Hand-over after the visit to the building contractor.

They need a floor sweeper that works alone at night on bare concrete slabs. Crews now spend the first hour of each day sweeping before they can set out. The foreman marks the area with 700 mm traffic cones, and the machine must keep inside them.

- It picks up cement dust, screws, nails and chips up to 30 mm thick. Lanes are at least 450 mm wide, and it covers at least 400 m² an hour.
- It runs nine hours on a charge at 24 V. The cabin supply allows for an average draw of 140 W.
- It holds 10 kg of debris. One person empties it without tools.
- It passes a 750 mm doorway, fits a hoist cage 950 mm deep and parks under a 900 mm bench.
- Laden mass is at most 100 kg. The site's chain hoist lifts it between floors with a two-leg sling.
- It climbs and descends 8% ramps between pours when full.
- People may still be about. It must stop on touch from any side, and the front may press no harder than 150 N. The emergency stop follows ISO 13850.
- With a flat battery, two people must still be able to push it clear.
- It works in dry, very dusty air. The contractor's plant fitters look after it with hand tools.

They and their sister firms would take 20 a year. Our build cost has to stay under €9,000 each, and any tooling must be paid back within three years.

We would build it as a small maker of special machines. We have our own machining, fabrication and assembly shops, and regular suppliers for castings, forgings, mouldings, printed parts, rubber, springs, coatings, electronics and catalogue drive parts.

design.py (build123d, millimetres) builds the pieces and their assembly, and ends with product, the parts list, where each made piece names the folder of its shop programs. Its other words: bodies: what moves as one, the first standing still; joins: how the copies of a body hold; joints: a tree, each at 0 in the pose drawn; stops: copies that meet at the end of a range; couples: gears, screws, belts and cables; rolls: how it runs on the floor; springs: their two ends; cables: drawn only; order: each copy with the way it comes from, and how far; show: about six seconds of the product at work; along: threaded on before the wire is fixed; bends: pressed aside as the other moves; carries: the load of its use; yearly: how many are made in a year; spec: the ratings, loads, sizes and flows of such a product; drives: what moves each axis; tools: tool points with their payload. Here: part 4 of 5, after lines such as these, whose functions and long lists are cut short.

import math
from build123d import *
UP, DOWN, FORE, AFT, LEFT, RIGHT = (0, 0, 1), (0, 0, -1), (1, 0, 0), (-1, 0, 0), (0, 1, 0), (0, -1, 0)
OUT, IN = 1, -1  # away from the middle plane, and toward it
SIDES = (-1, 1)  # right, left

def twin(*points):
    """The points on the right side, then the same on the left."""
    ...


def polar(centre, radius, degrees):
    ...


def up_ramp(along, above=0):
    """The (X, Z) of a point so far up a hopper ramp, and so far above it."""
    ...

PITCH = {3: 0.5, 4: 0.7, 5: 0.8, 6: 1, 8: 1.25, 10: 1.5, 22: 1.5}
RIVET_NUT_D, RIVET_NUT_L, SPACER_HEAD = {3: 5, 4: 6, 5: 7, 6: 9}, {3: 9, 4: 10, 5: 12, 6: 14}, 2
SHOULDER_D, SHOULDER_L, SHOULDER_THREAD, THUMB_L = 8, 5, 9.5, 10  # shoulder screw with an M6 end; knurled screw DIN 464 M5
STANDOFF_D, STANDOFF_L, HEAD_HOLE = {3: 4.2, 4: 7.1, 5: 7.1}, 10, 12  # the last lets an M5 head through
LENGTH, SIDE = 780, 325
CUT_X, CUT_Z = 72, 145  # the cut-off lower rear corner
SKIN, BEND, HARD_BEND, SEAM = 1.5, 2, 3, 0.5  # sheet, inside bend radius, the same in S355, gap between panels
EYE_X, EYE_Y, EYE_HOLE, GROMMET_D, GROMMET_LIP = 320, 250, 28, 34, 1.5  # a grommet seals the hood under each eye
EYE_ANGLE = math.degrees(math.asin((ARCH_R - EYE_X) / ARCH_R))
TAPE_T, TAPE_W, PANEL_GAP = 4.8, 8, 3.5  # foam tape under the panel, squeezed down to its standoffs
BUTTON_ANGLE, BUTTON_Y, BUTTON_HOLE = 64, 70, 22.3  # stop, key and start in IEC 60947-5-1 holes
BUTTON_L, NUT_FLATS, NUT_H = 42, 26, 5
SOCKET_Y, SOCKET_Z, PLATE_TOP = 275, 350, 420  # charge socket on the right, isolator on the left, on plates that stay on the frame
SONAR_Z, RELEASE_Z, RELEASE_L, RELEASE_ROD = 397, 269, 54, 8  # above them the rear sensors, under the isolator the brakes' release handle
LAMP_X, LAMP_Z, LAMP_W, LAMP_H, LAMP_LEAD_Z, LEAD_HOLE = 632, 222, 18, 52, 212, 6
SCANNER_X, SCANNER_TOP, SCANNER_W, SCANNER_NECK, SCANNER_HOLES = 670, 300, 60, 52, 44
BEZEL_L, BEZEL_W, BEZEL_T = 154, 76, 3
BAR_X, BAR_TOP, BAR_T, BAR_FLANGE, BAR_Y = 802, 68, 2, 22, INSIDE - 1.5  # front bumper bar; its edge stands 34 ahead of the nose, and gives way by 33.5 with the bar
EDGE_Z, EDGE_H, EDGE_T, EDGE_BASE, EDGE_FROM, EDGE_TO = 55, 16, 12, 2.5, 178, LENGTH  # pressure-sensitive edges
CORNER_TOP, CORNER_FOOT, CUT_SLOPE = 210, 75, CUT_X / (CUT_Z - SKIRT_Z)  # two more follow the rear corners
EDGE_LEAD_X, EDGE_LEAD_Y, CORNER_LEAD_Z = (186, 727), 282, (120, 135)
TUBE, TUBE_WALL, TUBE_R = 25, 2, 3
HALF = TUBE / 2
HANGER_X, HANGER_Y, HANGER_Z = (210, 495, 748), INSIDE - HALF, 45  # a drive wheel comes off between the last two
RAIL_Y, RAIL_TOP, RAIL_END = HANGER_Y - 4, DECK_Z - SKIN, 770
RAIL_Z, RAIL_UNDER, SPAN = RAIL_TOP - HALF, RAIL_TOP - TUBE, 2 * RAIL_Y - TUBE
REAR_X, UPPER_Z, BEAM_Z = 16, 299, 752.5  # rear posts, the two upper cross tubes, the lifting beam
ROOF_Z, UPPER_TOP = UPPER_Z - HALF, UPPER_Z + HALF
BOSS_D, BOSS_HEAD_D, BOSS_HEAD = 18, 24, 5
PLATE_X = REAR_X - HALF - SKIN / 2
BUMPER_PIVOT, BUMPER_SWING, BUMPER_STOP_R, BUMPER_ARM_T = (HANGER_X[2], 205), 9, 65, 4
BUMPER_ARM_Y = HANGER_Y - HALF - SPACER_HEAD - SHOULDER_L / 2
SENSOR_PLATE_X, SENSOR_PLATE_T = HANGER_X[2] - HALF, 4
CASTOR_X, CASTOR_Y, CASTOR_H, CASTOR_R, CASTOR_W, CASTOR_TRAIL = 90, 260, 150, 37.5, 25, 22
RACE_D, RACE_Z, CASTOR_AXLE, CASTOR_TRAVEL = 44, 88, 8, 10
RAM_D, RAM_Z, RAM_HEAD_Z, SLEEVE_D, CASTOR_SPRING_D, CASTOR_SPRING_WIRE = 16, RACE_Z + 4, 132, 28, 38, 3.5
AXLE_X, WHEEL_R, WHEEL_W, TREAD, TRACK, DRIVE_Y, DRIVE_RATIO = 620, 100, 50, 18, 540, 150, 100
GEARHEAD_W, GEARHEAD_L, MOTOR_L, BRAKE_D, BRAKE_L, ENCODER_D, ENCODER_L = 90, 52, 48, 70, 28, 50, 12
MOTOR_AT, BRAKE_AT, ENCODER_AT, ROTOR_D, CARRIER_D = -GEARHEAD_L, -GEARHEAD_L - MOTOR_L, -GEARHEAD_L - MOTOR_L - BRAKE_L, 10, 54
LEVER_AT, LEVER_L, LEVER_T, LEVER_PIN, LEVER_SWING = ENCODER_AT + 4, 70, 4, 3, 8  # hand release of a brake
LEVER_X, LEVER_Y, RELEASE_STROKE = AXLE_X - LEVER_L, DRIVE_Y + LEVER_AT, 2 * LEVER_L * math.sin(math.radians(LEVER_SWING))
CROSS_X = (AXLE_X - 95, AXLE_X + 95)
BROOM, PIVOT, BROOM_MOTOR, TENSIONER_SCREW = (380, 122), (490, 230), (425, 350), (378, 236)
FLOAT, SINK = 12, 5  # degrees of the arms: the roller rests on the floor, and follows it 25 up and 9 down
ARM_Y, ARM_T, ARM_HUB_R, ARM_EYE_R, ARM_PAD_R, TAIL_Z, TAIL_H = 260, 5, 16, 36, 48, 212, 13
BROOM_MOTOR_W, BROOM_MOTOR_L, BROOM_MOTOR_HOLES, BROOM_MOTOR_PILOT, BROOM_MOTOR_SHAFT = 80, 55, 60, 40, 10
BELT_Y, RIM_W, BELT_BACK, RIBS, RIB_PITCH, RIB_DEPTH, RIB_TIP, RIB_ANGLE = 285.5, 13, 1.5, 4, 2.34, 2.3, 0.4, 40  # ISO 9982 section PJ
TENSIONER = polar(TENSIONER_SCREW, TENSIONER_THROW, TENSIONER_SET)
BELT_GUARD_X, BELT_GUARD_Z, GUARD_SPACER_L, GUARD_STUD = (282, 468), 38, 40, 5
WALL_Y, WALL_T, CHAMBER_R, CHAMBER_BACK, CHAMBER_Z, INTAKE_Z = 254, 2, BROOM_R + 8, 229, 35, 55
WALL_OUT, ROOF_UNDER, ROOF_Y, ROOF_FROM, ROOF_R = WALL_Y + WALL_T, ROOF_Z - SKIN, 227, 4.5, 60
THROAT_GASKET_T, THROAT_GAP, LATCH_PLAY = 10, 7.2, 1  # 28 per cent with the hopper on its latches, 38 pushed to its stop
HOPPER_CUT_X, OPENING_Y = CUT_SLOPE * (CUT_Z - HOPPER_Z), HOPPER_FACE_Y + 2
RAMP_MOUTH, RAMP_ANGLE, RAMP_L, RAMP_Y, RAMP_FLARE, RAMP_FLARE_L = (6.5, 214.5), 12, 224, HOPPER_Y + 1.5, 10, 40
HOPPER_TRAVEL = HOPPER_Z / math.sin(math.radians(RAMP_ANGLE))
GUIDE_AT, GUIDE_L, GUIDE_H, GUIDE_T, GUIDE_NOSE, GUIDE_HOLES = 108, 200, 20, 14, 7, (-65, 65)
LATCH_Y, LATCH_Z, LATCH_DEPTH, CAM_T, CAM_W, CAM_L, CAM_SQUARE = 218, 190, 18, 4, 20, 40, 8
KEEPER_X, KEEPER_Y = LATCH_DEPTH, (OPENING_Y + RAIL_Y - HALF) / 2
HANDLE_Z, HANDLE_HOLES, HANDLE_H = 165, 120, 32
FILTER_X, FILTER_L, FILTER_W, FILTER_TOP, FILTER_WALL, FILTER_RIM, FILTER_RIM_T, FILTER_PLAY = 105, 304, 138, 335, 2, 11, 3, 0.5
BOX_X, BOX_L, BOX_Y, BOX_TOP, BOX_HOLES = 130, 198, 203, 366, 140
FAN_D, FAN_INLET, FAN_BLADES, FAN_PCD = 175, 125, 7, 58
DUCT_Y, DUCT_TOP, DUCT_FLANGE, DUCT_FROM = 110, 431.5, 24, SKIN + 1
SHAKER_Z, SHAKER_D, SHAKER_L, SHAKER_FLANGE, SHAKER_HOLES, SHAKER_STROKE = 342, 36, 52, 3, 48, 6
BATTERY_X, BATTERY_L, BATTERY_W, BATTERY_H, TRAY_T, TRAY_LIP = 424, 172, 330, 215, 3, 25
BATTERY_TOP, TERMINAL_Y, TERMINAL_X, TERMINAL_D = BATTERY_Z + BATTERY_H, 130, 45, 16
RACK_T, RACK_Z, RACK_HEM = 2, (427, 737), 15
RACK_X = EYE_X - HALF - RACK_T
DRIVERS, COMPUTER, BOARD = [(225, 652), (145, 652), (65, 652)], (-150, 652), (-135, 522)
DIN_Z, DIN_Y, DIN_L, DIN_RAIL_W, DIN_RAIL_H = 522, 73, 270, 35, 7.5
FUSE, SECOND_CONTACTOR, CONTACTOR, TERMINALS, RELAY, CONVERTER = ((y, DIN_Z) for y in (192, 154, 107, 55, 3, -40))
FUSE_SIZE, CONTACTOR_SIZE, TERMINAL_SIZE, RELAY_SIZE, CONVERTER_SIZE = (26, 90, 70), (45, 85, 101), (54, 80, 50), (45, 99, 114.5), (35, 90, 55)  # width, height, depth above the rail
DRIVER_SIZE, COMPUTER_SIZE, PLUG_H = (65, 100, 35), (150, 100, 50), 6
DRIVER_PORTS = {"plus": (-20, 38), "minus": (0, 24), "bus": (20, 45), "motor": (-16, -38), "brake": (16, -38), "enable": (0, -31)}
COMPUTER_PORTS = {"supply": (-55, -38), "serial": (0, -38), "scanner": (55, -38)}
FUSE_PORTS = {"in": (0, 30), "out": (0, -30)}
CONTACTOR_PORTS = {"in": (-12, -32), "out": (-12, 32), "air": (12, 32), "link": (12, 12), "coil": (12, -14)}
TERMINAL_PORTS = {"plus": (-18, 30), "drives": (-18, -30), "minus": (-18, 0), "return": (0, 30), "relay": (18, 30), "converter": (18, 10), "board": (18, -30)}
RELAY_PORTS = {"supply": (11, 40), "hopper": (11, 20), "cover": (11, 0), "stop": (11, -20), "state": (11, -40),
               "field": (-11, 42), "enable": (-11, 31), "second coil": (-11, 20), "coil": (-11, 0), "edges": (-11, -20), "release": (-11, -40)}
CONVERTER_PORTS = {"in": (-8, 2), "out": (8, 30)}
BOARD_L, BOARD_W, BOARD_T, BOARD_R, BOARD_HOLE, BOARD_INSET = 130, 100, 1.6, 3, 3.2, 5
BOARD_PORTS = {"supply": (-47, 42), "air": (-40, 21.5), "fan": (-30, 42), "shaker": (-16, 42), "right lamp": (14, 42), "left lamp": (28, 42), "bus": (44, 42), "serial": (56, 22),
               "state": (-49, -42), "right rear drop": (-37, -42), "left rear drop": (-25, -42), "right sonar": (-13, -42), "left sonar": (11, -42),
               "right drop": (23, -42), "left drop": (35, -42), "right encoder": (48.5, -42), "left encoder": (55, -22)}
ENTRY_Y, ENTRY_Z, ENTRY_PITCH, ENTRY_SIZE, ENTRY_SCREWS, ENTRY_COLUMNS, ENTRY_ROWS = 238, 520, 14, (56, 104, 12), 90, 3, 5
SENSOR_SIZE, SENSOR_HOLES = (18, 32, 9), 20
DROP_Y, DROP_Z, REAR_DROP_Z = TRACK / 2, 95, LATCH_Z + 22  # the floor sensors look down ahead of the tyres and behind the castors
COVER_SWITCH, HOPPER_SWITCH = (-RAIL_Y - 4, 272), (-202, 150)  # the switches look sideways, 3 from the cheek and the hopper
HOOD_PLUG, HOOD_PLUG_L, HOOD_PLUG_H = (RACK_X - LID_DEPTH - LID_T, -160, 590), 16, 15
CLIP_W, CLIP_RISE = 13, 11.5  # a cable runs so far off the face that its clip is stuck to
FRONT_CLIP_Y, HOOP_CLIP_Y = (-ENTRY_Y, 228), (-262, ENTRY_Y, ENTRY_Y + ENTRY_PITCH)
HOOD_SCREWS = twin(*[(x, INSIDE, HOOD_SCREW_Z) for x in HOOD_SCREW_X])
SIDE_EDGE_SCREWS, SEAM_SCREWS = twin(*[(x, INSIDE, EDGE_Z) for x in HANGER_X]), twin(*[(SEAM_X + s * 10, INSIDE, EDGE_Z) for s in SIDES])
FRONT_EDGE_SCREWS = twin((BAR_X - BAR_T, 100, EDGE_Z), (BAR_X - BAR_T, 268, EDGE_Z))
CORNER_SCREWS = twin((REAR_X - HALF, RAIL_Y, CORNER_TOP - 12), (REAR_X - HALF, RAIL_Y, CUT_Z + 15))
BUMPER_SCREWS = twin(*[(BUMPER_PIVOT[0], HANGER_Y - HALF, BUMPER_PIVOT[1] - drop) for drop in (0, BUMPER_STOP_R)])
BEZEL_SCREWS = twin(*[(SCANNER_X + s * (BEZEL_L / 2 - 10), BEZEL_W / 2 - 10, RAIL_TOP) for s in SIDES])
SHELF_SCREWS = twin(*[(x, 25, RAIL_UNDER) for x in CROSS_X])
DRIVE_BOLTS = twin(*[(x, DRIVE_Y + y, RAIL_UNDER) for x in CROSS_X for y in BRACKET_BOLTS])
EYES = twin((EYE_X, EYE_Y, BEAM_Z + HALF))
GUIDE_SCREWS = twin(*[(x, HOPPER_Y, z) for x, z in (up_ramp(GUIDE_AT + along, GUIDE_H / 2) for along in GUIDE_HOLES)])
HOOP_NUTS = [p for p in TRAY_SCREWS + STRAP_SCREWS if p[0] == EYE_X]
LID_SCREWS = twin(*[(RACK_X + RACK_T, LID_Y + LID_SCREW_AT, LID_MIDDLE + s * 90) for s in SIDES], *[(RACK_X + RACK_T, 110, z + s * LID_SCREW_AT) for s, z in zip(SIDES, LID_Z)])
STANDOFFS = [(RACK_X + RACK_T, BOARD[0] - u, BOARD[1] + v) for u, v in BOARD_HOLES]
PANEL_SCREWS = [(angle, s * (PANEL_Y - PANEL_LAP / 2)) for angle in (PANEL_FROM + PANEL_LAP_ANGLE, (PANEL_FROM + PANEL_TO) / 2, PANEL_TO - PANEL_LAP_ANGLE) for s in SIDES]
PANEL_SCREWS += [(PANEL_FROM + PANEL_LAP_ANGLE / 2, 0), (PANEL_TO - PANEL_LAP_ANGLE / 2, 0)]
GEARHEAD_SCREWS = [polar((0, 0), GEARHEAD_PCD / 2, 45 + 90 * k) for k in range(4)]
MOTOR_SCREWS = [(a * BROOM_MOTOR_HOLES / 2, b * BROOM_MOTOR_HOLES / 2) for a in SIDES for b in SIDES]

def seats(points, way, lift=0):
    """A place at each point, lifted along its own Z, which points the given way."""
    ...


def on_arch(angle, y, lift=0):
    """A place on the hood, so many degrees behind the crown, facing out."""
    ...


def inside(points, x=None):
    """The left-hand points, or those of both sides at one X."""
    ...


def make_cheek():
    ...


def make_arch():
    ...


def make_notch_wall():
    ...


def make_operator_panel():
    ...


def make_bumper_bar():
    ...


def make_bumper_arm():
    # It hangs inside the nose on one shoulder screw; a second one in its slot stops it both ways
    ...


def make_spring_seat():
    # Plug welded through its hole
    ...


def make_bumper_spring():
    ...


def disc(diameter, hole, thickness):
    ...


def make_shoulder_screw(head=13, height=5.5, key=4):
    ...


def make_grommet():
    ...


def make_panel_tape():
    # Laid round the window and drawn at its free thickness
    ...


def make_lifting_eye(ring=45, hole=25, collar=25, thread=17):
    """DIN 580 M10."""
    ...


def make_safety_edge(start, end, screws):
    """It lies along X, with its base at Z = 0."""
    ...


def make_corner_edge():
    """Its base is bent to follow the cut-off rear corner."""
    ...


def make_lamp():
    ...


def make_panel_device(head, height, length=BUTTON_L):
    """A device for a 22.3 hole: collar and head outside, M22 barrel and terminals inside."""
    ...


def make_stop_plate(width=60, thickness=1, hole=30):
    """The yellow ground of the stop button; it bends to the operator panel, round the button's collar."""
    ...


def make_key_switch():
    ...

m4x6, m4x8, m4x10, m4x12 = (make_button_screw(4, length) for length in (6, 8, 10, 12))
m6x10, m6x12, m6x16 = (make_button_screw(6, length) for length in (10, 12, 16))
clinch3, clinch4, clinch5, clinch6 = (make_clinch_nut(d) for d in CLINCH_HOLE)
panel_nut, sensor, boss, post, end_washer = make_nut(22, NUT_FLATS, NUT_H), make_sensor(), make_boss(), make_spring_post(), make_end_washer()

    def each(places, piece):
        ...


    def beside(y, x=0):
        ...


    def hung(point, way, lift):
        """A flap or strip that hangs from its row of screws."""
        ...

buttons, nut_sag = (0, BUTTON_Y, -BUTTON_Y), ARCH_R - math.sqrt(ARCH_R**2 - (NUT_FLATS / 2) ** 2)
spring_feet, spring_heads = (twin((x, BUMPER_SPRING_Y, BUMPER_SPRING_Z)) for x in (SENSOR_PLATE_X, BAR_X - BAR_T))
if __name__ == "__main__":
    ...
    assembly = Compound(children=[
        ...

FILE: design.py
        *each(seats(BEZEL_SCREWS, UP, SKIN + BEZEL_T), m4x8),  # Bezel screw
        *each(seats(twin((LAMP_X, SIDE, LAMP_Z)), OUT), make_lamp()),  # Lamp
        make_bumper_bar(),  # Bumper bar-1
        *each(beside(BUMPER_ARM_Y), make_bumper_arm()),  # Bumper arm
        *each(seats(BUMPER_SCREWS, IN, SPACER_HEAD), make_shoulder_screw()),  # Bumper screw
        *each(seats(spring_feet, FORE) + seats(spring_heads, AFT), make_spring_seat()),  # Spring seat
        *each(seats(spring_feet, FORE), make_bumper_spring()),  # Bumper spring
        *each([Plane((0, side * SIDE, EDGE_Z), x_dir=FORE, z_dir=(0, side, 0)).location for side in SIDES], make_safety_edge(EDGE_FROM, EDGE_TO, [p[0] for p in inside(SIDE_EDGE_SCREWS + SEAM_SCREWS)])),  # Side edge
        *each(seats(SIDE_EDGE_SCREWS, OUT, SKIN + EDGE_BASE), m4x12),  # Side edge screw
        *each(seats(SEAM_SCREWS, IN), clinch4),  # Seam nut
        *each(seats(SEAM_SCREWS, OUT, SKIN + EDGE_BASE), m4x8),  # Seam screw
        hung((BAR_X, 0, EDGE_Z), FORE, 0) * make_safety_edge(-BAR_Y, BAR_Y, [p[1] for p in FRONT_EDGE_SCREWS]),  # Front edge-1
        *each(seats(FRONT_EDGE_SCREWS, AFT), clinch4),  # Front edge nut
        *each(seats(FRONT_EDGE_SCREWS, FORE, BAR_T + EDGE_BASE), m4x8),  # Front edge screw
        *each(beside(RAIL_Y), make_corner_edge()),  # Corner edge
        *each(seats(CORNER_SCREWS, AFT, SPACER_HEAD + SKIN + EDGE_BASE), m4x12),  # Corner screw
        # Hood
        make_arch(),  # Arch-1
        *each(beside(SIDE - SKIN / 2), make_cheek()),  # Cheek
        make_notch_wall(),  # Notch wall-1
        *each(seats(HOOD_SCREWS, OUT, SKIN), m6x10),  # Hood screw
        *each(seats(EYES, UP, BOSS_HEAD), make_lifting_eye()),  # Lifting eye
        *each([on_arch(EYE_ANGLE, y) for x, y, z in EYES], make_grommet()),  # Eye grommet
        make_operator_panel(),  # Operator panel-1
        make_panel_tape(),  # Panel tape-1
        *each([on_arch(*screw, -SKIN) for screw in PANEL_SCREWS], disc(STANDOFF_D[4], 4, SKIN + PANEL_GAP)),  # Panel clinch nut
        *each([on_arch(*screw, PANEL_GAP + SKIN) for screw in PANEL_SCREWS], m4x6),  # Panel screw
        make_stop_plate(),  # Stop plate-1
        on_arch(BUTTON_ANGLE, buttons[0], PANEL_GAP + SKIN) * make_panel_device(40, 28),  # Stop button-1
        on_arch(BUTTON_ANGLE, buttons[1], PANEL_GAP + SKIN) * make_key_switch(),  # Key switch-1
        on_arch(BUTTON_ANGLE, buttons[2], PANEL_GAP + SKIN) * make_panel_device(22, 9),  # Start button-1
        *each([on_arch(BUTTON_ANGLE, y, PANEL_GAP - nut_sag - NUT_H) for y in buttons], panel_nut),  # Button nut
    ])

# ---------------------------------------------------------------- pieces

STEEL, STRONG_STEEL, SHAFT_STEEL, SHEET_ALU, BAR_ALU = "mild steel S235", "structural steel S355", "steel C45", "aluminium 5052-H32", "aluminium 6061-T6"
WHITE, GREY, BLACK, ZINC = "#eef1f4 paint", "dark grey paint", "black paint", "zinc steel"


def made(material, finish, *names):
    return {name: {"folder": name.lower().replace(" ", "_"), "material": material, "finish": finish} for name in names}


def standard(size, *names, **more):
    return {name: {"bought": size, **more} for name in names}


def unit(name, material, finish, grams, *threads, **more):
    return {"bought": name, "material": material, "finish": finish, "grams": grams, **({"threads": list(threads)} if threads else {}), **more}


def tapped(d, points, start, end, male=False):
    return [{"male": male, "d": d, "pitch": PITCH[d], "from": [x, y, start], "to": [x, y, end]} for x, y in points]


def case_threads(size):
    return tapped(4, [(-s * (size[0] / 2 - 12), s * (size[1] / 2 - 12)) for s in SIDES], 0, 10)


AXIS = [(0, 0)]
GEARMOTOR = "brushless motor 24 V 100 W 3000 rpm with planetary gearbox 1:100 for 30 N m, spring brake 0.5 N m in 20 ms with hand release, and encoder 500 ppr"
WHEEL, CASTOR = "drive wheel 200 x 50, polyurethane on aluminium, bore 20 with keyway", "sprung swivel plate castor 75 mm, 60 kg, travel 10 mm, preload 200 N, 8 N/mm"
ROLLER_MOTOR, FAN = "brushless motor 24 V 100 W 2500 rpm with Hall sensors", "outer-rotor motor 24 V 40 W 2500 rpm with speed input and centrifugal fan wheel 175 mm"
SHAKER, LATCH, IDLER = "pull solenoid 24 V 48 W, 25 per cent duty, 30 N over 6 mm, with return spring", "quarter-turn latch with wing knob and detent", "eccentric belt tension roller 50 x 13"
FILTER, RELEASE = "flanged polyester panel filter 304 x 138 x 56, 50 pleats", "twist-locking T-handle for a Bowden cable, with two-channel switch"
ENTRY = "cable entry frame with slit inserts, 15 ready-made cables"
BARREL_THREAD = tapped(22, AXIS, 0, -14, True)

PIECES = {
    **made(STEEL, GREY, "Rail", "Front tube", "Middle tube", "Rear tube", "Hoop tube", "Lifting beam", "Hoop post", "Rear post", "Castor post", "Castor plate", "Keeper"),
    **made(STEEL, GREY, "Hanger", "Front hanger", "Sensor plate", "Spring seat"),
    "Boss": {**made(STEEL, GREY, "Boss")["Boss"], "threads": tapped(10, AXIS, BOSS_HEAD, -TUBE)},
    **made(STEEL, GREY, "Pivot boss", "Battery strap"),
    **made(STRONG_STEEL, GREY, "Drive bracket", "Right wall", "Left wall", "Chamber roof", "Chamber back", "Deflector", "Right ramp", "Left ramp"),
    **made(STRONG_STEEL, WHITE, "Switch plate", "Socket plate", "Bumper bar", "Bumper arm"),
    **made(STEEL, ZINC, "Idler arm", "Drive arm", "Hood lug", "Wheel washer", "Guard disc", "Long strip", "Short strip", "Filter strap"),
    **{name: {"folder": "end_washer", "material": STEEL, "finish": ZINC} for name in ("Pivot washer", "Roller washer", "Cam washer")},
    **made(SHAFT_STEEL, "blackened steel", "Stub axle", "Axle spacer", "Pivot shaft", "Roller shaft"),
    **made("free-cutting steel 11SMnPb30", ZINC, "Spring post"),
    **made("stainless steel 304", "stainless steel", "Latch cam", "Spring", "Bumper spring"),
    **made("phosphor bronze", "bronze", "Pivot bush"),
    **made(BAR_ALU, "aluminium", "Bearing housing", "Bearing cup", "Roller pulley", "Motor pulley"),
    **made("acetal (POM)", "white plastic", "Free hub", "Drive hub", "Hopper guide", "Comb"),
    **made("rubber NR", "black rubber", "Front flap", "Rear flap", "Side flap"),
    **made("foam", "black foam", "Roof gasket", "Throat gasket", "Filter gasket", "Lid gasket", "Battery pad"),
    **made(SHEET_ALU, "aluminium", "Filter box", "Box end", "Fan duct", "Belt guard", "Battery tray", "Rack", "Rack lid", "Lid end", "Scanner shelf"),
    **made(SHEET_ALU, WHITE, "Arch", "Cheek", "Notch wall", "Right panel", "Left panel", "Nose", "Deck", "Hopper tub", "Hopper right", "Hopper left", "Hopper front"),
    **made(SHEET_ALU, BLACK, "Operator panel", "Bezel"),
    **made(BAR_ALU, WHITE, "Carry bar"),
    **made("FR4", "green", "Control board"),
    # All screws go in with a medium thread locker, except those of hood, operator panel, lid and filter straps
    **standard("ISO7380 M3x8", "Board screw", "Scanner screw"),
    **standard("ISO7380 M3x12", "Drop screw", "Hopper switch screw"),
    **standard("ISO7380 M3x16", "Cover switch screw"),
    **standard("ISO7380 M4x6", "Duct screw", "DIN screw", "Lid screw"),
    **standard("ISO7380 M4x6", "Panel screw", finish="blackened steel"),
    **standard("ISO7380 M4x8", "Fan screw", "Shaker screw"),
    **standard("ISO7380 M4x8", "Bezel screw", "Seam screw", "Front edge screw", finish="blackened steel"),
    **standard("ISO7380 M4x10", "Flap screw", "Side flap screw", "Gear screw", "Entry screw"),
    **standard("ISO7380 M4x12", "Side edge screw", "Corner screw", finish="blackened steel"),
    **standard("ISO7380 M5x8", "Roof bolt", "Spacer screw", "Box screw"),
    **standard("ISO7380 M5x10", "Handle screw", "Cam screw"),
    **standard("ISO7380 M5x14", "Cup screw", "Motor screw", "Guide screw", "Guard screw", "Plate screw"),
    **standard("ISO7380 M5x16", "Brush screw", "Tray screw", "Tray leg screw", "Strap screw", "Shelf screw", "Lug screw"),
    **standard("ISO7380 M5x16", "Deck screw", finish=WHITE),
    **standard("ISO7380 M5x30", "Post screw"),
    **standard("ISO7380 M6x10", "Hood screw", finish="stainless steel"),
    **standard("ISO7380 M6x10", "Castor screw"),
    **standard("ISO7380 M6x12", "Pivot screw", "Roller screw"),
    **standard("ISO7380 M6x16", "Rack bolt", "Tab screw"),
    **standard("ISO4762 M6x20", "Drive bolt"),
    **standard("ISO4762 M5x25", "Tensioner screw"),
    **standard("ISO4762 M8x20", "Wheel screw"),
    **standard("ISO4762 M8x30", "Gearhead screw"),
    **standard("ISO4017 M10x60", "Height screw"),
    **standard("ISO4032 M10", "Lock nut"),
    **standard("ISO7040 M5", "Buffer nut"),
    **standard("ISO4026 M4x6", "Set screw"),
    **standard("ISO2338 6x40", "Cross pin"),
    **standard("ISO2338 3x12", "Comb pin"),
    **standard("CLINCH M3", "Hopper switch nut"),
    **standard("CLINCH M4", "Flap nut", "Side flap nut", "Duct nut", "DIN nut", "Bezel nut", "Front edge nut", "Seam nut", "Shaker nut"),
    **standard("CLINCH M5", "Roof nut", "Box nut", "Post nut", "Spacer nut", "Strap nut"),
    **standard("CLINCH M6", "Hood nut"),
    **standard("STUD M5x20", "Buffer screw"),
    **standard("STANDOFF M3x10", "Standoff"),
    **standard("STANDOFF M4x5", "Panel clinch nut"),
    **standard("STANDOFF M4x6", "Lid nut"),
    **standard("STANDOFF M5x8", "Filter standoff"),
    # All six bearings are greased and sealed on both sides, 2RS
    **standard("BEARING 6204", "Wheel bearing inner", "Wheel bearing outer"),
    **standard("BEARING 6202", "Broom bearing inner", "Broom bearing outer"),
    **{name: unit("flush rivet nut M6", "steel", ZINC, 4, *tapped(6, AXIS, 0, RIVET_NUT_L[6])) for name in ("Drive nut", "Rack nut", "Tab nut")},
    **{name: unit("flush rivet nut M5", "steel", ZINC, 2, *tapped(5, AXIS, 0, RIVET_NUT_L[5])) for name in ("Lug nut", "Deck nut", "Shelf nut", "Tray nut", "Tray leg nut", "Plate nut", "Guard nut")},
    "Cover switch nut": unit("flush rivet nut M3", "steel", ZINC, 1, *tapped(3, AXIS, 0, RIVET_NUT_L[3])),
    "Side edge nut": unit("flush rivet nut M4", "steel", ZINC, 1, *tapped(4, AXIS, 0, RIVET_NUT_L[4])),
    "Corner nut": unit("rivet nut M4 with 2 mm spacer head", "steel", ZINC, 2, *tapped(4, AXIS, -SPACER_HEAD, RIVET_NUT_L[4])),
    "Bumper nut": unit("rivet nut M6 with 2 mm spacer head", "steel", ZINC, 5, *tapped(6, AXIS, -SPACER_HEAD, RIVET_NUT_L[6])),
    "Bumper screw": unit("shoulder screw 8 x 5, M6", "steel", "blackened steel", 9, *tapped(6, AXIS, 0, -SHOULDER_THREAD, True)),
    "Filter screw": unit("knurled thumb screw DIN 464 M5 x 10", "steel", ZINC, 16, *tapped(5, AXIS, 0, -THUMB_L, True)),
    **{name: unit("panel nut M22 x 1.5", "PA6", "black plastic", 3, *tapped(22, AXIS, 0, NUT_H)) for name in ("Latch nut", "Button nut", "Socket nut", "Isolator nut", "Plug nut", "Sonar nut", "Release nut")},
    "Guard spacer": unit("hexagon spacer M5 x 40, male and female", "steel", ZINC, 16, *tapped(5, AXIS, 0, -GUARD_STUD, True), *tapped(5, AXIS, GUARD_SPACER_L, GUARD_SPACER_L - 12)),
    "Wheel key": unit("parallel key DIN 6885 A 6 x 6 x 32", "steel", "steel", 9),
    "Pulley key": unit("parallel key DIN 6885 A 5 x 5 x 10", "steel", "steel", 2),
    "Circlip": unit("circlip DIN 472 47 x 1.75", "spring steel", "blackened steel", 7, flexible=True),
    "Shaft seal": unit("radial lip seal 25 x 47 x 7", "rubber NBR", "black rubber", 12),
    "Lifting eye": unit("eye bolt DIN 580 M10", "steel", "stainless steel", 110, *tapped(10, AXIS, 0, -17, True)),
    "Eye grommet": unit("grommet 24 x 28 x 1.5", "rubber EPDM", "white rubber", 2),
    "Panel tape": unit("self-adhesive closed-cell foam tape 8 x 4.8", "foam", "black foam", 5),
    "Castor top": unit(CASTOR, "steel", ZINC, 205),
    "Castor ram": unit(CASTOR, "steel", ZINC, 120),
    "Castor spring": unit(CASTOR, "spring steel", ZINC, 55),
    "Castor fork": unit(CASTOR, "steel", ZINC, 160),
    "Castor wheel": unit(CASTOR, "TPU", "dark grey rubber", 110),
    "Gearhead": unit(GEARMOTOR, "aluminium", "aluminium", 950, *tapped(8, GEARHEAD_SCREWS, 0, -20)),
    "Gearhead shaft": unit(GEARMOTOR, "steel", "steel", 400),
    "Drive motor": unit(GEARMOTOR, "aluminium", BLACK, 900),
    "Drive rotor": unit(GEARMOTOR, "steel", "steel", 330),
    "Brake": unit(GEARMOTOR, "steel", ZINC, 450),
    "Brake lever": unit(GEARMOTOR, "steel", ZINC, 45),
    "Encoder": unit(GEARMOTOR, "PA6", "black plastic", 30),
    "Wheel hub": unit(WHEEL, "aluminium", "aluminium", 800),
    "Tyre": unit(WHEEL, "TPU", "dark grey rubber", 590),
    "Brush": unit("half shell of a roller brush 250 x 500, nylon tufts in a polyethylene core", "PA6", "#d9d27a plastic", 900),
    "Broom motor": unit(ROLLER_MOTOR, "aluminium", BLACK, 850, *tapped(5, MOTOR_SCREWS, 0, -11)),
    "Broom rotor": unit(ROLLER_MOTOR, "steel", "steel", 300),
    "Belt": unit("ribbed belt 4 PJ 737", "rubber CR", "black rubber", 25),
    "Tensioner axle": unit(IDLER, "aluminium", "aluminium", 90),
    "Tensioner roller": unit(IDLER, "steel", "steel", 70),
    "Buffer": unit("rubber buffer 20 x 10 with steel sleeve", "rubber NR", "black rubber", 6),
    "Handle": unit("bow handle 120 mm, M5", "aluminium", "black plastic", 35, *tapped(5, [(0, s * HANDLE_HOLES / 2) for s in SIDES], 0, 12)),
    "Latch body": unit(LATCH, "zinc", "chrome", 30, *tapped(22, AXIS, 0, LATCH_DEPTH - 0.1, True)),
    "Latch knob": unit(LATCH, "zinc", "black plastic", 30, *tapped(5, AXIS, LATCH_DEPTH + CAM_T - 0.3, 3)),
    "Filter": unit(FILTER, "ABS", "dark grey plastic", 120),
    "Filter pleats": unit(FILTER, "PET", "#e8e2cc plastic", 300, flexible=True),
    "Fan motor": unit(FAN, "aluminium", "aluminium", 400, *tapped(4, [polar((0, 0), FAN_PCD / 2, 45 + 90 * k) for k in range(4)], 0, -8)),
    "Impeller": unit(FAN, "PA6-GF30", "black plastic", 300),
    "Shaker": unit(SHAKER, "steel", ZINC, 300),
    "Shaker plunger": unit(SHAKER, "steel", "steel", 70),
    "Battery": unit("lithium iron phosphate battery 24 V 60 Ah with protection board, thermistor and fused charge port", "ABS", "#26456e plastic", 12500),
    "Motor driver": unit("brushless motor driver 24 V 15 A peak with brake output, two-channel enable input for torque and brake, RS-485", "aluminium", BLACK, 200, *case_threads(DRIVER_SIZE)),
    "Computer": unit("fanless computer 12 V 15 W with gyro and tilt sensor", "aluminium", GREY, 750, *case_threads(COMPUTER_SIZE)),
    "DIN rail": unit("mounting rail EN 60715 35 x 7.5 x 270", "steel", ZINC, 85),
    "Fuse": unit("rail fuse holder with fuse 40 A", "PA6", "light grey plastic", 90),
    "Contactor": unit("two-pole contactor 40 A with mirror contact, coil 24 V 3 W", "PA6", "dark grey plastic", 400),
    "Terminal block": unit("distribution block, two poles, 60 A, with three outlets fused at 5 A", "PA6", "grey plastic", 120),
    "Safety relay": unit("configurable safety relay 24 V 3 W, six two-channel inputs, one for safety edges, three monitored outputs, 10 ms", "PA6", "yellow plastic", 240),
    "Converter": unit("DC converter 24 V to 12 V 30 W", "PC", "blue plastic", 120),
    "Cable entry": unit(ENTRY, "PA6", "black plastic", 35, *tapped(4, [(s * ENTRY_SCREWS / 2, 0) for s in SIDES], 0, ENTRY_SIZE[2])),
    "Entry insert": unit(ENTRY, "TPE", "grey rubber", 10),
    "Cable clip": unit("self-adhesive cable saddle with snap gate", "PA6", "white plastic", 1),
    "Scanner": unit("laser scanner 270 degrees 20 m with two fail-safe field outputs, 24 V 4 W", "PC", "#1a1016 plastic", 210, *tapped(3, [(a * SCANNER_HOLES / 2, b * SCANNER_HOLES / 2) for a in SIDES for b in SIDES], 0, 8)),
    "Drop sensor": unit("photoelectric floor sensor 24 V 0.5 W", "PC", "black plastic", 15),
    **{name: unit("fail-safe inductive proximity switch 24 V, two channels, range 8 mm on any metal", "PC", "orange plastic", 15) for name in ("Cover switch", "Hopper switch")},
    "Sonar": unit("ultrasonic range sensor 22 mm, 2 m, 24 V 0.5 W", "PA6", "black plastic", 25, *BARREL_THREAD),
    "Side edge": unit("safety edge 16 x 12 x 602 on a rigid base, 24 V", "PVC", "black rubber", 130),
    "Front edge": unit("safety edge 16 x 12 x 644 on a rigid base, 24 V", "PVC", "black rubber", 140),
    "Corner edge": unit("angled safety edge 16 x 12 on a rigid base, 24 V", "PVC", "black rubber", 35),
    "Release body": unit(RELEASE, "zinc", "chrome", 90, *BARREL_THREAD),
    "Release handle": unit(RELEASE, "steel", "red plastic", 40),
    "Lamp": unit("self-adhesive LED status lamp 24 V 0.5 W", "PC", "#9fd6ae plastic", 5),
    "Stop plate": unit("self-adhesive yellow plate 60 x 60 x 1 with hole 30, for an emergency stop button", "PVC", "yellow plastic", 4),
    "Stop button": unit("emergency stop button 22 mm, two channels", "PA6", "red plastic", 45, *BARREL_THREAD),
    "Key switch": unit("key switch 22 mm, off and run", "zinc", "chrome", 55, *BARREL_THREAD),
    "Start button": unit("push button 22 mm, start and reset", "PA6", "green plastic", 25, *BARREL_THREAD),
    "Charge socket": unit("charge socket 22 mm with cap, 24 V 20 A, and two interlock contacts that its plug opens", "PA6", "black plastic", 30, *BARREL_THREAD),
    # The hood's one lead: it is pulled through the operator panel's window; socket and plug are drawn as one
    "Hood plug": unit("panel socket 22 mm with its plug, 8 poles, 24 V 4 A", "PA6", "black plastic", 20, *BARREL_THREAD),
    "Isolator": unit("battery isolator switch 24 V 100 A", "PA6", "red plastic", 110, *tapped(22, AXIS, 0, 12, True)),
}

# ---------------------------------------------------------------- bodies, joins and joints

HANDS = ("right", "left")


def first(*names):
    return [f"{name}-1" for name in names]


def every(name, count):
    return [f"{name}-{n + 1}" for n in range(count if isinstance(count, int) else len(count))]


def on_side(k, *names, count=1):
    """The copies of the right (0) or left (1) side."""
    return [f"{name}-{k * count + n + 1}" for name in names for n in range(count)]


def joined(how, piece, others):
    return [[piece, other, how] for other in others]


def xyz(centre, y=0):
    return [centre[0], y, centre[1]]


RAIL_UNITS = [*first("Fuse", "Terminal block", "Safety relay", "Converter"), *every("Contactor", 2)]
HOPPER_WAY = Vector(xyz(polar((0, 0), -1, RAMP_ANGLE)))
BODIES = {
    "frame": ["Rail-1"],
    "broom arms": [*first("Idler arm", "Drive arm", "Pivot shaft", "Broom motor", "Belt", "Tensioner axle", "Tensioner screw", "Spring post", "Post screw"), *every("Pivot washer", 2), *every("Pivot screw", 2),
                   *every("Bearing cup", 2), *every("Cup screw", 6), *every("Broom bearing outer", 2), *every("Motor screw", 4)],
    "broom": [*first("Roller shaft", "Cross pin", "Free hub", "Drive hub", "Roller pulley", "Pulley key"), *every("Brush", 2), *every("Brush screw", 4), *every("Broom bearing inner", 2),
              *every("Roller washer", 2), *every("Roller screw", 2)],
    "broom rotor": first("Broom rotor", "Motor pulley", "Set screw"),
    "tension roller": first("Tensioner roller"),
    "impeller": first("Impeller"),
    "plunger": first("Shaker plunger", "Comb", "Comb pin"),
    "hopper": [*first("Hopper tub", "Hopper right", "Hopper left", "Hopper front", "Carry bar", "Handle"), *every("Handle screw", 2), *every("Latch body", 2), *every("Latch nut", 2),
               *every("Hopper guide", 2), *every("Guide screw", GUIDE_SCREWS)],
    "bumper": [*first("Bumper bar", "Front edge"), *every("Bumper arm", 2), *every("Spring seat", 4)[2:], *every("Front edge nut", 4), *every("Front edge screw", 4)],
    "release handle": first("Release handle"),
}
JOINS = [
    # The frame is MIG welded, the chamber stitch welded, hood, nose, hopper, filter box and lid TIG welded
    *joined("weld", "Middle tube-1", every("Boss", 2)), *joined("weld", "Lifting beam-1", ["Boss-3", "Boss-4", *every("Hoop post", 2)]),
    *joined("weld", "Hoop tube-1", every("Hoop post", 2)), *joined("weld", "Rear tube-1", every("Rear post", 2)),
    *joined("weld", "Chamber roof-1", first("Right wall", "Left wall", "Chamber back")), *joined("weld", "Chamber back-1", first("Right wall", "Left wall")),
    *joined("weld", "Deflector-1", first("Chamber roof", "Right wall", "Left wall")), *joined("weld", "Filter box-1", every("Box end", 2)),
    *joined("weld", "Hopper tub-1", first("Hopper right", "Hopper left", "Hopper front")), *joined("weld", "Hopper front-1", first("Hopper right", "Hopper left")),
    *joined("weld", "Arch-1", [*every("Cheek", 2), "Notch wall-1"]), *joined("weld", "Notch wall-1", every("Cheek", 2)), ["Nose-1", "Deck-1", "weld"],
    *joined("weld", "Chamber roof-1", first("Right ramp", "Left ramp")), *joined("weld", "Chamber back-1", first("Right ramp", "Left ramp")), *joined("weld", "Carry bar-1", first("Hopper right", "Hopper left")),
    *joined("weld", "Bumper bar-1", [*every("Bumper arm", 2), *every("Spring seat", 4)[2:]]), *joined("weld", "Rack lid-1", every("Lid end", 2)),
    *[[nut, "Middle tube-1" if p[0] == CROSS_X[0] else "Front tube-1", "crimp"] for nut, p in zip(every("Drive nut", DRIVE_BOLTS) + every("Shelf nut", 4), DRIVE_BOLTS + SHELF_SCREWS)],
    *joined("crimp", "Middle tube-1", every("Tab nut", 2) + every("Tray leg nut", 2)), *joined("crimp", "Hoop tube-1", every("Tray nut", HOOP_NUTS)),
    *joined("crimp", "Rear tube-1", every("Plate nut", 4)[1::2]), *joined("crimp", "Rail-2", every("Guard nut", 2)), *joined("crimp", "Hoop post-1", every("Cover switch nut", 2)),
    *joined("press", "Chamber roof-1", [*every("Roof nut", 4), *every("Box nut", 4), *every("Filter standoff", 2), *on_side(0, "Flap nut", count=4)]),
    *joined("press", "Chamber back-1", [*on_side(1, "Flap nut", count=4), *every("Hopper switch nut", 2)]), *[[lug, nut, "press"] for lug, nut in zip(every("Hood lug", 4), every("Hood nut", 4))],
    *joined("press", "Rack-1", [*every("DIN nut", 2), *every("Lid nut", LID_SCREWS), *every("Standoff", STANDOFFS)]), *joined("press", "Filter box-1", every("Duct nut", 4) + every("Shaker nut", 2)),
    *joined("press", "Battery tray-1", every("Strap nut", 2)), *joined("press", "Deck-1", every("Bezel nut", 4)), *joined("press", "Bumper bar-1", every("Front edge nut", 4)),
    *joined("press", "Arch-1", every("Panel clinch nut", PANEL_SCREWS)), ["Right wall-1", "Post nut-1", "press"], ["Left wall-1", "Spacer nut-1", "press"],
    *joined("press", "Roller shaft-1", ["Cross pin-1", *every("Broom bearing inner", 2)]), ["Shaker plunger-1", "Comb pin-1", "press"],
    *[[piece, nut, "press"] for piece, nut in zip(first("Right panel", "Nose", "Left panel", "Nose"), every("Seam nut", 4))],
    *joined("snap", "DIN rail-1", RAIL_UNITS), *joined("snap", "Arch-1", every("Eye grommet", 2)),
    ["Arch-1", "Panel tape-1", "glue"], ["Operator panel-1", "Stop plate-1", "glue"], ["Rack-1", "Lid gasket-1", "glue"], ["Filter-1", "Filter pleats-1", "glue"],
    *joined("glue", "Chamber roof-1", first("Roof gasket", "Filter gasket")), ["Chamber back-1", "Throat gasket-1", "glue"], ["Battery strap-1", "Battery pad-1", "glue"], *joined("glue", "Nose-1", every("Lamp", 2)),
    *[[piece, clip, "glue"] for piece, clip in zip([*2 * ["Front tube-1"], *every("Rail", 2), *3 * ["Hoop tube-1"], "Hanger-1", "Hanger-3"], every("Cable clip", 9))],
]
# The spring leaves about 30 N of the roller on the floor, so that it sinks into hollows and feeds itself down as it wears; the height screws end that travel
# They are locked by their nuts, and the eccentric is turned under its screw; both are drawn as set
JOINTS = [
    {"name": "broom float", "type": "hinge", "on": "frame", "moves": "broom arms", "at": xyz(PIVOT), "axis": LEFT, "range": [-SINK, FLOAT]},
    {"name": "broom", "type": "hinge", "on": "broom arms", "moves": "broom", "at": xyz(BROOM), "axis": RIGHT},
    {"name": "broom motor", "type": "hinge", "on": "broom arms", "moves": "broom rotor", "at": xyz(BROOM_MOTOR, ARM_Y), "axis": RIGHT},
    {"name": "tension roller", "type": "hinge", "on": "broom arms", "moves": "tension roller", "at": xyz(TENSIONER, BELT_Y), "axis": LEFT},
    {"name": "fan", "type": "hinge", "on": "frame", "moves": "impeller", "at": [BOX_X, 0, BOX_TOP], "axis": UP},
    {"name": "shaker", "type": "slide", "on": "frame", "moves": "plunger", "at": [FILTER_X, -BOX_Y, SHAKER_Z], "axis": RIGHT, "range": [0, SHAKER_STROKE]},
    # A hand turns both latches and lets the hopper down its ramps onto the floor, draws it out by its handle and carries it by its bar
    {"name": "hopper", "type": "slide", "on": "frame", "moves": "hopper", "at": xyz(up_ramp(GUIDE_AT)), "axis": list(HOPPER_WAY), "range": [-LATCH_PLAY, HOPPER_TRAVEL], "comes_out": True, "lifts_off": True,
     "after": {"right latch": 90, "left latch": 90}, "holds_by": first("Latch cam", "Keeper")},
    {"name": "bumper", "type": "hinge", "on": "frame", "moves": "bumper", "at": xyz(BUMPER_PIVOT), "axis": LEFT, "range": [0, BUMPER_SWING]},
    # Its Bowden cable draws the two brake levers together, so that the robot can be pushed without power
    {"name": "brake release", "type": "slide", "on": "frame", "moves": "release handle", "at": [PLATE_X, SOCKET_Y, RELEASE_Z], "axis": AFT, "range": [0, RELEASE_STROKE],
     "holds_by": first("Release body", "Release handle")},
]
COUPLES = [{"follows": "broom motor", "drive": "broom", "between": ["Motor pulley-1", "Roller pulley-1"], "belt": "Belt-1"},
           {"follows": "tension roller", "drive": "broom", "between": ["Tensioner roller-1", "Roller pulley-1"], "belt": "Belt-1", "crossed": True}]
# Broom: 0.38 N m x 6 x 0.95 at 2500 / 6 rpm. Wheels: 30 rpm at most; it sweeps at 0.3 m/s, 540 m2 an hour; the drivers' current limit keeps their torque to what the gearhead bears
# In turns and in reverse the controller holds the tail to 0.1 m/s, from which it stops within the stroke of the side and corner edges
# Downhill it holds the robot to 0.2 m/s; the control board runs the fan at 2250 rpm
DRIVES = [
    {"joint": "broom", "by": first("Broom motor", "Broom rotor"), "rated": 2.1, "peak": 4, "speed": 2500},
    {"joint": "fan", "by": first("Fan motor", "Impeller"), "rated": 0.15, "peak": 0.2, "speed": 15000},
    {"joint": "shaker", "by": first("Shaker", "Shaker plunger"), "rated": 30, "peak": 45, "speed": 200},
]

for k, (hand, side, wall) in enumerate(zip(HANDS, SIDES, first("Right wall", "Left wall"))):
    rail, housing, axle, castor_post = on_side(k, "Rail", "Bearing housing", "Stub axle", "Castor post")
    hangers = on_side(k, "Hanger", count=2) + on_side(k, "Front hanger")
    BODIES[f"{hand} wheel"] = [*on_side(k, "Stub axle", "Gearhead shaft", "Guard disc", "Wheel key", "Wheel hub", "Tyre", "Wheel washer", "Wheel screw"), *on_side(k, "Wheel bearing inner", "Axle spacer", count=2)]
    BODIES[f"{hand} rotor"] = on_side(k, "Drive rotor")
    BODIES[f"{hand} brake lever"], BODIES[f"{hand} castor ram"] = on_side(k, "Brake lever"), on_side(k, "Castor ram")
    BODIES[f"{hand} castor fork"], BODIES[f"{hand} castor wheel"] = on_side(k, "Castor fork"), on_side(k, "Castor wheel")
    BODIES[f"{hand} latch"] = on_side(k, "Latch knob", "Latch cam", "Cam washer", "Cam screw")
    JOINS += [
        *joined("weld", rail, [*first("Front tube", "Middle tube"), *on_side(k, "Rear post", "Hoop post"), castor_post, *hangers]), [castor_post, *on_side(k, "Castor plate"), "weld"],
        [wall, *on_side(k, "Pivot boss"), "weld"], [*on_side(k, "Pivot boss", "Pivot bush"), "press"], *joined("crimp", *on_side(k, "Hoop post"), on_side(k, "Rack nut", count=2)),
        *joined("crimp", rail, on_side(k, "Lug nut", count=4) + on_side(k, "Deck nut", count=2)), [*on_side(k, "Rear post", "Keeper"), "weld"], [*on_side(k, "Rear post"), f"Plate nut-{2 * k + 1}", "crimp"],
        *joined("press", wall, [*on_side(k, "Side flap nut", count=4), *on_side(k, "Buffer screw")]), *joined("press", axle, on_side(k, "Wheel bearing inner", count=2)),
        [housing, *on_side(k, "Shaft seal"), "press"], [housing, *on_side(k, "Circlip"), "snap"],
        [*on_side(k, "Front hanger", "Sensor plate"), "weld"], [*on_side(k, "Sensor plate", "Spring seat"), "weld"], *joined("crimp", hangers[-1], on_side(k, "Bumper nut", count=2)),
        *[[hanger, nut, "crimp"] for hanger, nut in zip(hangers, on_side(k, "Side edge nut", count=3))], *joined("crimp", *on_side(k, "Rear post"), on_side(k, "Corner nut", count=2)),
    ]
    JOINTS += [
        {"name": f"{hand} wheel", "type": "hinge", "on": "frame", "moves": f"{hand} wheel", "at": [AXLE_X, side * TRACK / 2, WHEEL_R], "axis": LEFT},
        {"name": f"{hand} motor", "type": "hinge", "on": "frame", "moves": f"{hand} rotor", "at": [AXLE_X, side * (DRIVE_Y + MOTOR_AT), WHEEL_R], "axis": LEFT},
        {"name": f"{hand} brake lever", "type": "hinge", "on": "frame", "moves": f"{hand} brake lever", "at": [AXLE_X, side * LEVER_Y, WHEEL_R], "axis": [0, 0, side], "range": [0, LEVER_SWING]},
        {"name": f"{hand} castor travel", "type": "slide", "on": "frame", "moves": f"{hand} castor ram", "at": [CASTOR_X, side * CASTOR_Y, RAM_HEAD_Z], "axis": UP, "range": [0, CASTOR_TRAVEL]},
        {"name": f"{hand} swivel", "type": "hinge", "on": f"{hand} castor ram", "moves": f"{hand} castor fork", "at": [CASTOR_X, side * CASTOR_Y, RACE_Z], "axis": UP},
        {"name": f"{hand} castor", "type": "hinge", "on": f"{hand} castor fork", "moves": f"{hand} castor wheel", "at": [CASTOR_X - CASTOR_TRAIL, side * CASTOR_Y, CASTOR_R], "axis": LEFT},
        {"name": f"{hand} latch", "type": "hinge", "on": "hopper", "moves": f"{hand} latch", "at": [0, side * LATCH_Y, LATCH_Z], "axis": [-side, 0, 0], "range": [0, 90], "holds_by": on_side(k, "Latch body", "Latch knob")},
    ]
    COUPLES += [{"follows": f"{hand} motor", "drive": f"{hand} wheel", "ratio": DRIVE_RATIO, "between": on_side(k, "Drive rotor", "Gearhead shaft"), "unit": True}]
    COUPLES += [{"follows": f"{hand} brake lever", "drive": "brake release", "ratio": LEVER_SWING / RELEASE_STROKE, "cable": True}]
    DRIVES += [{"joint": f"{hand} wheel", "by": on_side(k, "Drive motor", "Drive rotor"), "rated": 13, "peak": 16, "speed": 180, "brake": True}]

# ---------------------------------------------------------------- cables


def lead(d, colour, *corners, onto="frame", carried=0, bend=3.3):
    """A cable along straight runs between corners, with bends of so many diameters' radius. Its end, and so many bends before it, ride on the body that it goes onto."""
    points = [Vector(c) for c in corners]
    ways = [(b - a).normalized() for a, b in zip(points, points[1:])]
    through = [(points[0], ways[0])]
    for point, a, b in zip(points[1:], ways, ways[1:]):
        back = bend * d * math.tan(math.radians(a.get_angle(b) / 2))
        through += [(point - a * back, a), (point + b * back, b)]
    fixed = len(through) - 2 * carried
    through = [["frame" if k < fixed else onto, list(p), list(w)] for k, (p, w) in enumerate([*through, (points[-1], ways[-1])])]
    return {"d": d, "finish": f"{colour} rubber", "through": through}


def port(place, ports, name, depth):
    return RACK_X - depth, place[0] - ports[name][0], place[1] + ports[name][1]


def driver_port(k, name):
    return port(DRIVERS[k], DRIVER_PORTS, name, DRIVER_SIZE[2] + PLUG_H)


def computer_port(name):
    return port(COMPUTER, COMPUTER_PORTS, name, COMPUTER_SIZE[2] + PLUG_H)


def board_port(name):
    return port(BOARD, BOARD_PORTS, name, STANDOFF_L - RACK_T + BOARD_T)


def rail_port(place, name):
    size, ports = {FUSE: (FUSE_SIZE, FUSE_PORTS), CONTACTOR: (CONTACTOR_SIZE, CONTACTOR_PORTS), SECOND_CONTACTOR: (CONTACTOR_SIZE, CONTACTOR_PORTS),
                   TERMINALS: (TERMINAL_SIZE, TERMINAL_PORTS), RELAY: (RELAY_SIZE, RELAY_PORTS), CONVERTER: (CONVERTER_SIZE, CONVERTER_PORTS)}[place]
    return port(place, ports, name, DIN_RAIL_H + size[2] + PLUG_H)


def jumper(d, colour, a, b, depth):
    """From socket to socket, lying so far from the rack."""
    return lead(d, colour, a, (RACK_X - depth, *a[1:]), (RACK_X - depth, *b[1:]), b)


def route(start, *corners):
    """Corners that each give only what changes."""
    points = [start]
    for corner in corners:
        points.append(tuple(old if new is None else new for old, new in zip(points[-1], corner)))
    return points


def outgoing(d, colour, start, depth, hole, lane, *corners, onto="frame"):
    """From a socket through a hole (side, column, row) of a cable entry, forward to X = lane, and on by its corners."""
    y, z = hole[0] * (ENTRY_Y + (hole[1] - ENTRY_COLUMNS // 2) * ENTRY_PITCH), ENTRY_Z + (hole[2] - ENTRY_ROWS // 2) * ENTRY_PITCH
    return lead(d, colour, *route(start, to(x=RACK_X - depth), to(y=y, z=z), to(x=lane), *corners), onto=onto)


def pair(cable):
    """A red and a black core side by side along that way."""
    def core(colour, s):
        through = [[body, [c + s for c in point], way] for body, point, way in cable["through"]]
        for end in (through[0], through[-1]):
            end[1] = list(Vector(end[1]) - Vector(end[2]) * s * sum(end[2]))
        return {**cable, "finish": f"{colour} rubber", "through": through}
    return core("red", 1), core("black", -1)


def to(x=None, y=None, z=None):
    return x, y, z


def behind_button(y, depth=0):
    return tuple(on_arch(BUTTON_ANGLE, y, PANEL_GAP + SKIN - BUTTON_L - depth).position)


def corner_lead(side, k):
    return CUT_SLOPE * (CUT_Z - CORNER_LEAD_Z[k]), side * HANGER_Y, CORNER_LEAD_Z[k]


MOTOR_PLUG_Y, BRAKE_PLUG_Y, ENCODER_PLUG_Y = DRIVE_Y + MOTOR_AT - MOTOR_L / 2, DRIVE_Y + BRAKE_AT - BRAKE_L / 2, DRIVE_Y + ENCODER_AT - ENCODER_L / 2
MOTOR_PLUG_Z, BRAKE_PLUG_Z, ENCODER_PLUG_Z = (WHEEL_R + size / 2 + PLUG_H for size in (GEARHEAD_W, BRAKE_D, ENCODER_D))
LUG_Y, LUG_Z, STUD_X = TERMINAL_Y + TERMINAL_D / 2, BATTERY_TOP + 12.5, REAR_X - HALF + BUTTON_L
OVER_HOOP, UNDER_RAIL, LUG_X = UPPER_TOP + CLIP_RISE, RAIL_UNDER - CLIP_RISE, (BATTERY_X - TERMINAL_X, BATTERY_X + TERMINAL_X)
SENSOR_END, SENSOR_MID, SCANNER_PLUG_X, SHEATH_X = SENSOR_SIZE[1] / 2, SENSOR_SIZE[2] / 2, SCANNER_X - SCANNER_W / 2 - PLUG_H, PLATE_X - SKIN / 2 + RELEASE_L
SHEATH_BEND = 10  # least radius of the Bowden cable, in diameters of its sheath
# The sheath bears on the left brake lever, and the wire runs on to its nipple in the right one
SHEATH = lead(5, "black", *route((SHEATH_X, SOCKET_Y, RELEASE_Z), to(x=100), to(200, 245, 300), to(280, 188, OVER_HOOP),
                                 to(x=LEVER_X), to(y=120, z=250), to(z=WHEEL_R), to(y=LEVER_Y + LEVER_T / 2)), onto="left brake lever", bend=SHEATH_BEND)
WIRE = {"d": 1.5, "finish": "stainless steel", "through": [["release handle", [SHEATH_X - 6, SOCKET_Y, RELEASE_Z], FORE], *SHEATH["through"], ["right brake lever", [LEVER_X, -LEVER_Y, WHEEL_R], RIGHT]]}

# The battery's and drivers' supplies, the lamps and the two buttons have a core for each pole; all other leads are sheathed cables of several cores
# Saddles hold the leads that pass wheels and broom; the ties that bundle the others are left out
# Rails
#   24 V, 40 A: battery, fuse, isolator, terminal block; 10 mm2 single cores
#   24 V charge, 20 A: charge socket to the battery's fused port; 2 x 2.5 mm2
#   24 V drives, 3 x 13 A peak: terminal block, two contactors in series, the three drivers; the safety relay holds both coils and reads both mirror contacts
#   24 V air, 5 A: from the control board through the second poles of both contactors and back, for fan and shaker
#   24 V control: three outlets of the terminal block, each fused at 5 A, to safety relay (and from it the scanner), converter and control board
#   12 V, 2.5 A: converter to computer
#   5 V, 0.5 A: the control board's own converter, for its controller and the encoders
# Loads and inputs
#   left wheel, right wheel, broom: drivers 1, 2, 3, each by one cable with phases and Hall lines
#   brakes: the brake outputs of drivers 1 and 2; they close when the enable drops, and the release handle opens them without power
#   enable of the three drivers: the safety relay's third output, which drops with the contactors and cuts torque and brake coils while the motors still turn
#   fan 1.7 A, shaker 2 A, lamps: switched outputs of the control board; the fan's lead also carries its speed signal
#   encoders, four drop sensors, two rear sonars, state of the safety relay: inputs of the control board
#   stop button, key switch and start button (through the hood plug), the five edges in one chain, the scanner's near field, hopper switch, cover switch
#   and the release handle's switch, in series with the charge socket's interlock: the safety relay, so that each of them cuts all five drives
#   scanner's ranges: the computer, which leads the control board by RS-232; the board leads the drivers by RS-485
CABLES = [
    outgoing(6, "red", rail_port(FUSE, "out"), 112, (1, 2, 1), 345, to(z=OVER_HOOP), to(x=230), to(130, SOCKET_Y + 12, SOCKET_Z), to(x=STUD_X)),
    outgoing(6, "red", rail_port(TERMINALS, "plus"), 119, (1, 1, 1), 358, to(z=OVER_HOOP), to(x=230), to(130, SOCKET_Y - 12, SOCKET_Z), to(x=STUD_X)),
    outgoing(6, "red", rail_port(FUSE, "in"), 105, (1, 0, 1), LUG_X[1], to(y=180, z=LUG_Z), to(y=LUG_Y)),
    outgoing(6, "black", rail_port(TERMINALS, "minus"), 126, (1, 0, 2), LUG_X[0], to(y=180, z=LUG_Z), to(y=LUG_Y)),
    lead(9, "orange", *route((STUD_X - SKIN, -SOCKET_Y, SOCKET_Z), to(x=130), to(230, HOOP_CLIP_Y[0], OVER_HOOP), to(x=LUG_X[0]), to(y=-188, z=405), to(z=LUG_Z), to(y=-LUG_Y))),
    jumper(6, "red", rail_port(TERMINALS, "drives"), rail_port(CONTACTOR, "in"), 135),
    jumper(6, "red", rail_port(CONTACTOR, "out"), rail_port(SECOND_CONTACTOR, "in"), 135),
    jumper(5, "red", rail_port(SECOND_CONTACTOR, "out"), driver_port(1, "plus"), 132),

    jumper(5, "black", rail_port(TERMINALS, "return"), driver_port(1, "minus"), 82),
    *[jumper(4, colour, driver_port(1, pole), driver_port(k, pole), 63) for k in (0, 2) for pole, colour in (("plus", "red"), ("minus", "black"))],
    jumper(5, "grey", board_port("air"), rail_port(CONTACTOR, "air"), 132),
    jumper(5, "grey", rail_port(CONTACTOR, "link"), rail_port(SECOND_CONTACTOR, "air"), 141),
    jumper(4, "grey", rail_port(TERMINALS, "relay"), rail_port(RELAY, "supply"), 144),
    jumper(4, "grey", rail_port(TERMINALS, "converter"), rail_port(CONVERTER, "in"), 131),
    jumper(4, "grey", rail_port(TERMINALS, "board"), board_port("supply"), 136),
    jumper(4, "grey", rail_port(CONVERTER, "out"), computer_port("supply"), 84),
    jumper(3, "yellow", rail_port(RELAY, "coil"), rail_port(CONTACTOR, "coil"), 139),
    jumper(3, "yellow", rail_port(RELAY, "second coil"), rail_port(SECOND_CONTACTOR, "coil"), 145),
    jumper(3, "yellow", rail_port(RELAY, "enable"), driver_port(2, "enable"), 141),
    *[jumper(3, "yellow", driver_port(k + 1, "enable"), driver_port(k, "enable"), 54) for k in (0, 1)],
    jumper(3, "yellow", rail_port(RELAY, "state"), board_port("state"), 139),
    jumper(3, "blue", board_port("serial"), computer_port("serial"), 88),
    jumper(3, "blue", board_port("bus"), driver_port(2, "bus"), 92),
    *[jumper(3, "blue", driver_port(k + 1, "bus"), driver_port(k, "bus"), 54) for k in (0, 1)],
    outgoing(6, "black", driver_port(0, "motor"), 70, (1, 2, 2), 559, to(z=290), to(y=MOTOR_PLUG_Y), to(z=185), to(x=AXLE_X), to(z=MOTOR_PLUG_Z)),
    outgoing(6, "black", driver_port(1, "motor"), 92, (1, 1, 2), 567, to(z=280), to(y=-MOTOR_PLUG_Y), to(z=185), to(x=AXLE_X), to(z=MOTOR_PLUG_Z)),
    outgoing(4, "grey", driver_port(0, "brake"), 56, (1, 2, 3), 574, to(z=270), to(y=56), to(z=172), to(x=AXLE_X, y=BRAKE_PLUG_Y), to(z=BRAKE_PLUG_Z)),
    outgoing(4, "grey", driver_port(1, "brake"), 82, (1, 1, 3), 579, to(z=263), to(y=0), to(x=574, y=-56), to(z=172), to(x=AXLE_X, y=-BRAKE_PLUG_Y), to(z=BRAKE_PLUG_Z)),
    outgoing(6, "black", driver_port(2, "motor"), 100, (1, 0, 4), 515, to(z=465), to(x=BROOM_MOTOR[0], y=ARM_Y - BROOM_MOTOR_L / 2), to(z=BROOM_MOTOR[1] + BROOM_MOTOR_W / 2 + PLUG_H), onto="broom arms"),
    outgoing(4, "grey", board_port("fan"), 70, (-1, 0, 2), 352, to(z=396), to(x=BOX_X), to(z=449), to(y=0), to(z=DUCT_TOP - SKIN)),
    outgoing(4, "grey", board_port("shaker"), 78, (-1, 1, 0), 336, to(z=412), to(x=FILTER_X), to(z=SHAKER_Z + SHAKER_D / 2)),
    lead(4, "yellow", *route(rail_port(RELAY, "stop"), to(x=RACK_X - 143), to(y=-70), to(RACK_X - 105, -120), to(y=HOOD_PLUG[1], z=HOOD_PLUG[2]), to(x=HOOD_PLUG[0] + HOOD_PLUG_L))),
    lead(5, "yellow", *route(tuple(Vector(HOOD_PLUG) - (HOOD_PLUG_H, 0, 0)), to(x=120), to(z=490), to(x=135, y=0)), behind_button(0, 50), behind_button(0)),
    *[core for s in SIDES for core in pair(lead(1.6, "red", behind_button(s * 6), behind_button(s * 6, 18), behind_button(s * BUTTON_Y, 18), behind_button(s * BUTTON_Y)))],
    outgoing(3, "yellow", rail_port(RELAY, "hopper"), 145, (-1, 1, 2), 352, to(z=396), to(x=200), to(z=200), to(x=CHAMBER_BACK - SENSOR_MID, y=HOPPER_SWITCH[0]), to(z=HOPPER_SWITCH[1] + SENSOR_END)),
    outgoing(3, "yellow", rail_port(RELAY, "cover"), 141, (-1, 2, 0), EYE_X + HALF + SENSOR_MID, to(y=COVER_SWITCH[0]), to(z=COVER_SWITCH[1] + SENSOR_END)),
    outgoing(3, "yellow", rail_port(RELAY, "release"), 141, (1, 0, 0), 336, to(z=385), to(x=100), to(y=SOCKET_Y - 30, z=320), to(y=SOCKET_Y, z=RELEASE_Z + 6), to(x=SHEATH_X)),
    lead(3, "yellow", *route((STUD_X - SKIN, -SOCKET_Y, SOCKET_Z - 7), to(x=62), to(y=-OPENING_Y, z=OVER_HOOP), to(x=REAR_X), to(y=ROOF_Y), to(x=75), to(y=OPENING_Y, z=RELEASE_Z), to(y=SOCKET_Y - 6), to(x=SHEATH_X))),
    outgoing(4, "yellow", rail_port(RELAY, "field"), 145, (1, 1, 4), 583, to(z=330), to(x=557, y=6), to(z=RAIL_Z), to(x=SCANNER_PLUG_X)),
    outgoing(5, "blue", computer_port("scanner"), 80, (-1, 2, 2), 550, to(z=300), to(y=-6), to(z=RAIL_Z), to(x=SCANNER_PLUG_X)),
    outgoing(3, "grey", board_port("right encoder"), 24, (-1, 0, 3), 557, to(z=290), to(y=-100), to(z=202), to(x=AXLE_X, y=-ENCODER_PLUG_Y), to(z=ENCODER_PLUG_Z)),
    outgoing(3, "grey", board_port("left encoder"), 30, (-1, 2, 1), 543, to(z=290), to(y=100), to(z=202), to(x=AXLE_X, y=ENCODER_PLUG_Y), to(z=ENCODER_PLUG_Z)),
    outgoing(3, "grey", board_port("right drop"), 42, (-1, 1, 3), 560, to(z=UNDER_RAIL), to(x=SENSOR_PLATE_X + SENSOR_MID), to(y=-DROP_Y), to(z=DROP_Z + SENSOR_END)),
    outgoing(3, "grey", board_port("left drop"), 36, (-1, 2, 3), 564, to(z=310), to(y=FRONT_CLIP_Y[1]), to(z=UNDER_RAIL), to(x=SENSOR_PLATE_X + SENSOR_MID), to(y=DROP_Y), to(z=DROP_Z + SENSOR_END)),
    outgoing(3, "grey", board_port("right rear drop"), 66, (-1, 1, 1), 344, to(z=404), to(x=150), to(z=245), to(KEEPER_X + SENSOR_MID, -KEEPER_Y), to(z=REAR_DROP_Z + SENSOR_END)),
    outgoing(3, "grey", board_port("left rear drop"), 58, (-1, 0, 1), 344, to(z=404), to(x=260), to(y=ENTRY_Y), to(x=150), to(z=245), to(KEEPER_X + SENSOR_MID, KEEPER_Y), to(z=REAR_DROP_Z + SENSOR_END)),
    outgoing(3, "grey", board_port("right sonar"), 52, (-1, 2, 4), 345, to(y=-SOCKET_Y), to(z=SONAR_Z), to(x=STUD_X - SKIN)),
    outgoing(3, "grey", board_port("left sonar"), 47, (-1, 0, 0), 336, to(z=412), to(x=270), to(y=SOCKET_Y), to(x=150, z=SONAR_Z), to(x=STUD_X - SKIN)),
    *pair(outgoing(1.4, "red", board_port("right lamp"), 60, (-1, 1, 4), 573, to(z=235), to(x=LAMP_X), to(y=-270), to(z=LAMP_LEAD_Z), to(y=-SIDE))),
    *pair(outgoing(1.4, "red", board_port("left lamp"), 54, (-1, 0, 4), 582, to(z=320), to(y=270), to(x=570), to(z=LAMP_LEAD_Z), to(x=LAMP_X), to(y=SIDE))),
    outgoing(3, "yellow", rail_port(RELAY, "edges"), 141, (1, 2, 0), 336, to(z=390), to(x=205), to(z=CORNER_LEAD_Z[1]), to(x=170), to(y=HANGER_Y), corner_lead(1, 1)),
    *[lead(3, "yellow", *route(corner_lead(s, 0), to(x=EDGE_LEAD_X[0]), to(z=EDGE_Z), to(y=s * SIDE))) for s in SIDES],
    *[lead(3, "yellow", *route((EDGE_LEAD_X[1], s * SIDE, EDGE_Z), to(y=s * HANGER_Y), to(z=BUMPER_PIVOT[1] - 10), to(y=s * EDGE_LEAD_Y), to(x=BUMPER_PIVOT[0] + 15), to(z=EDGE_Z), to(x=BAR_X)),
           onto="bumper", carried=2) for s in SIDES],
    SHEATH, WIRE,
]
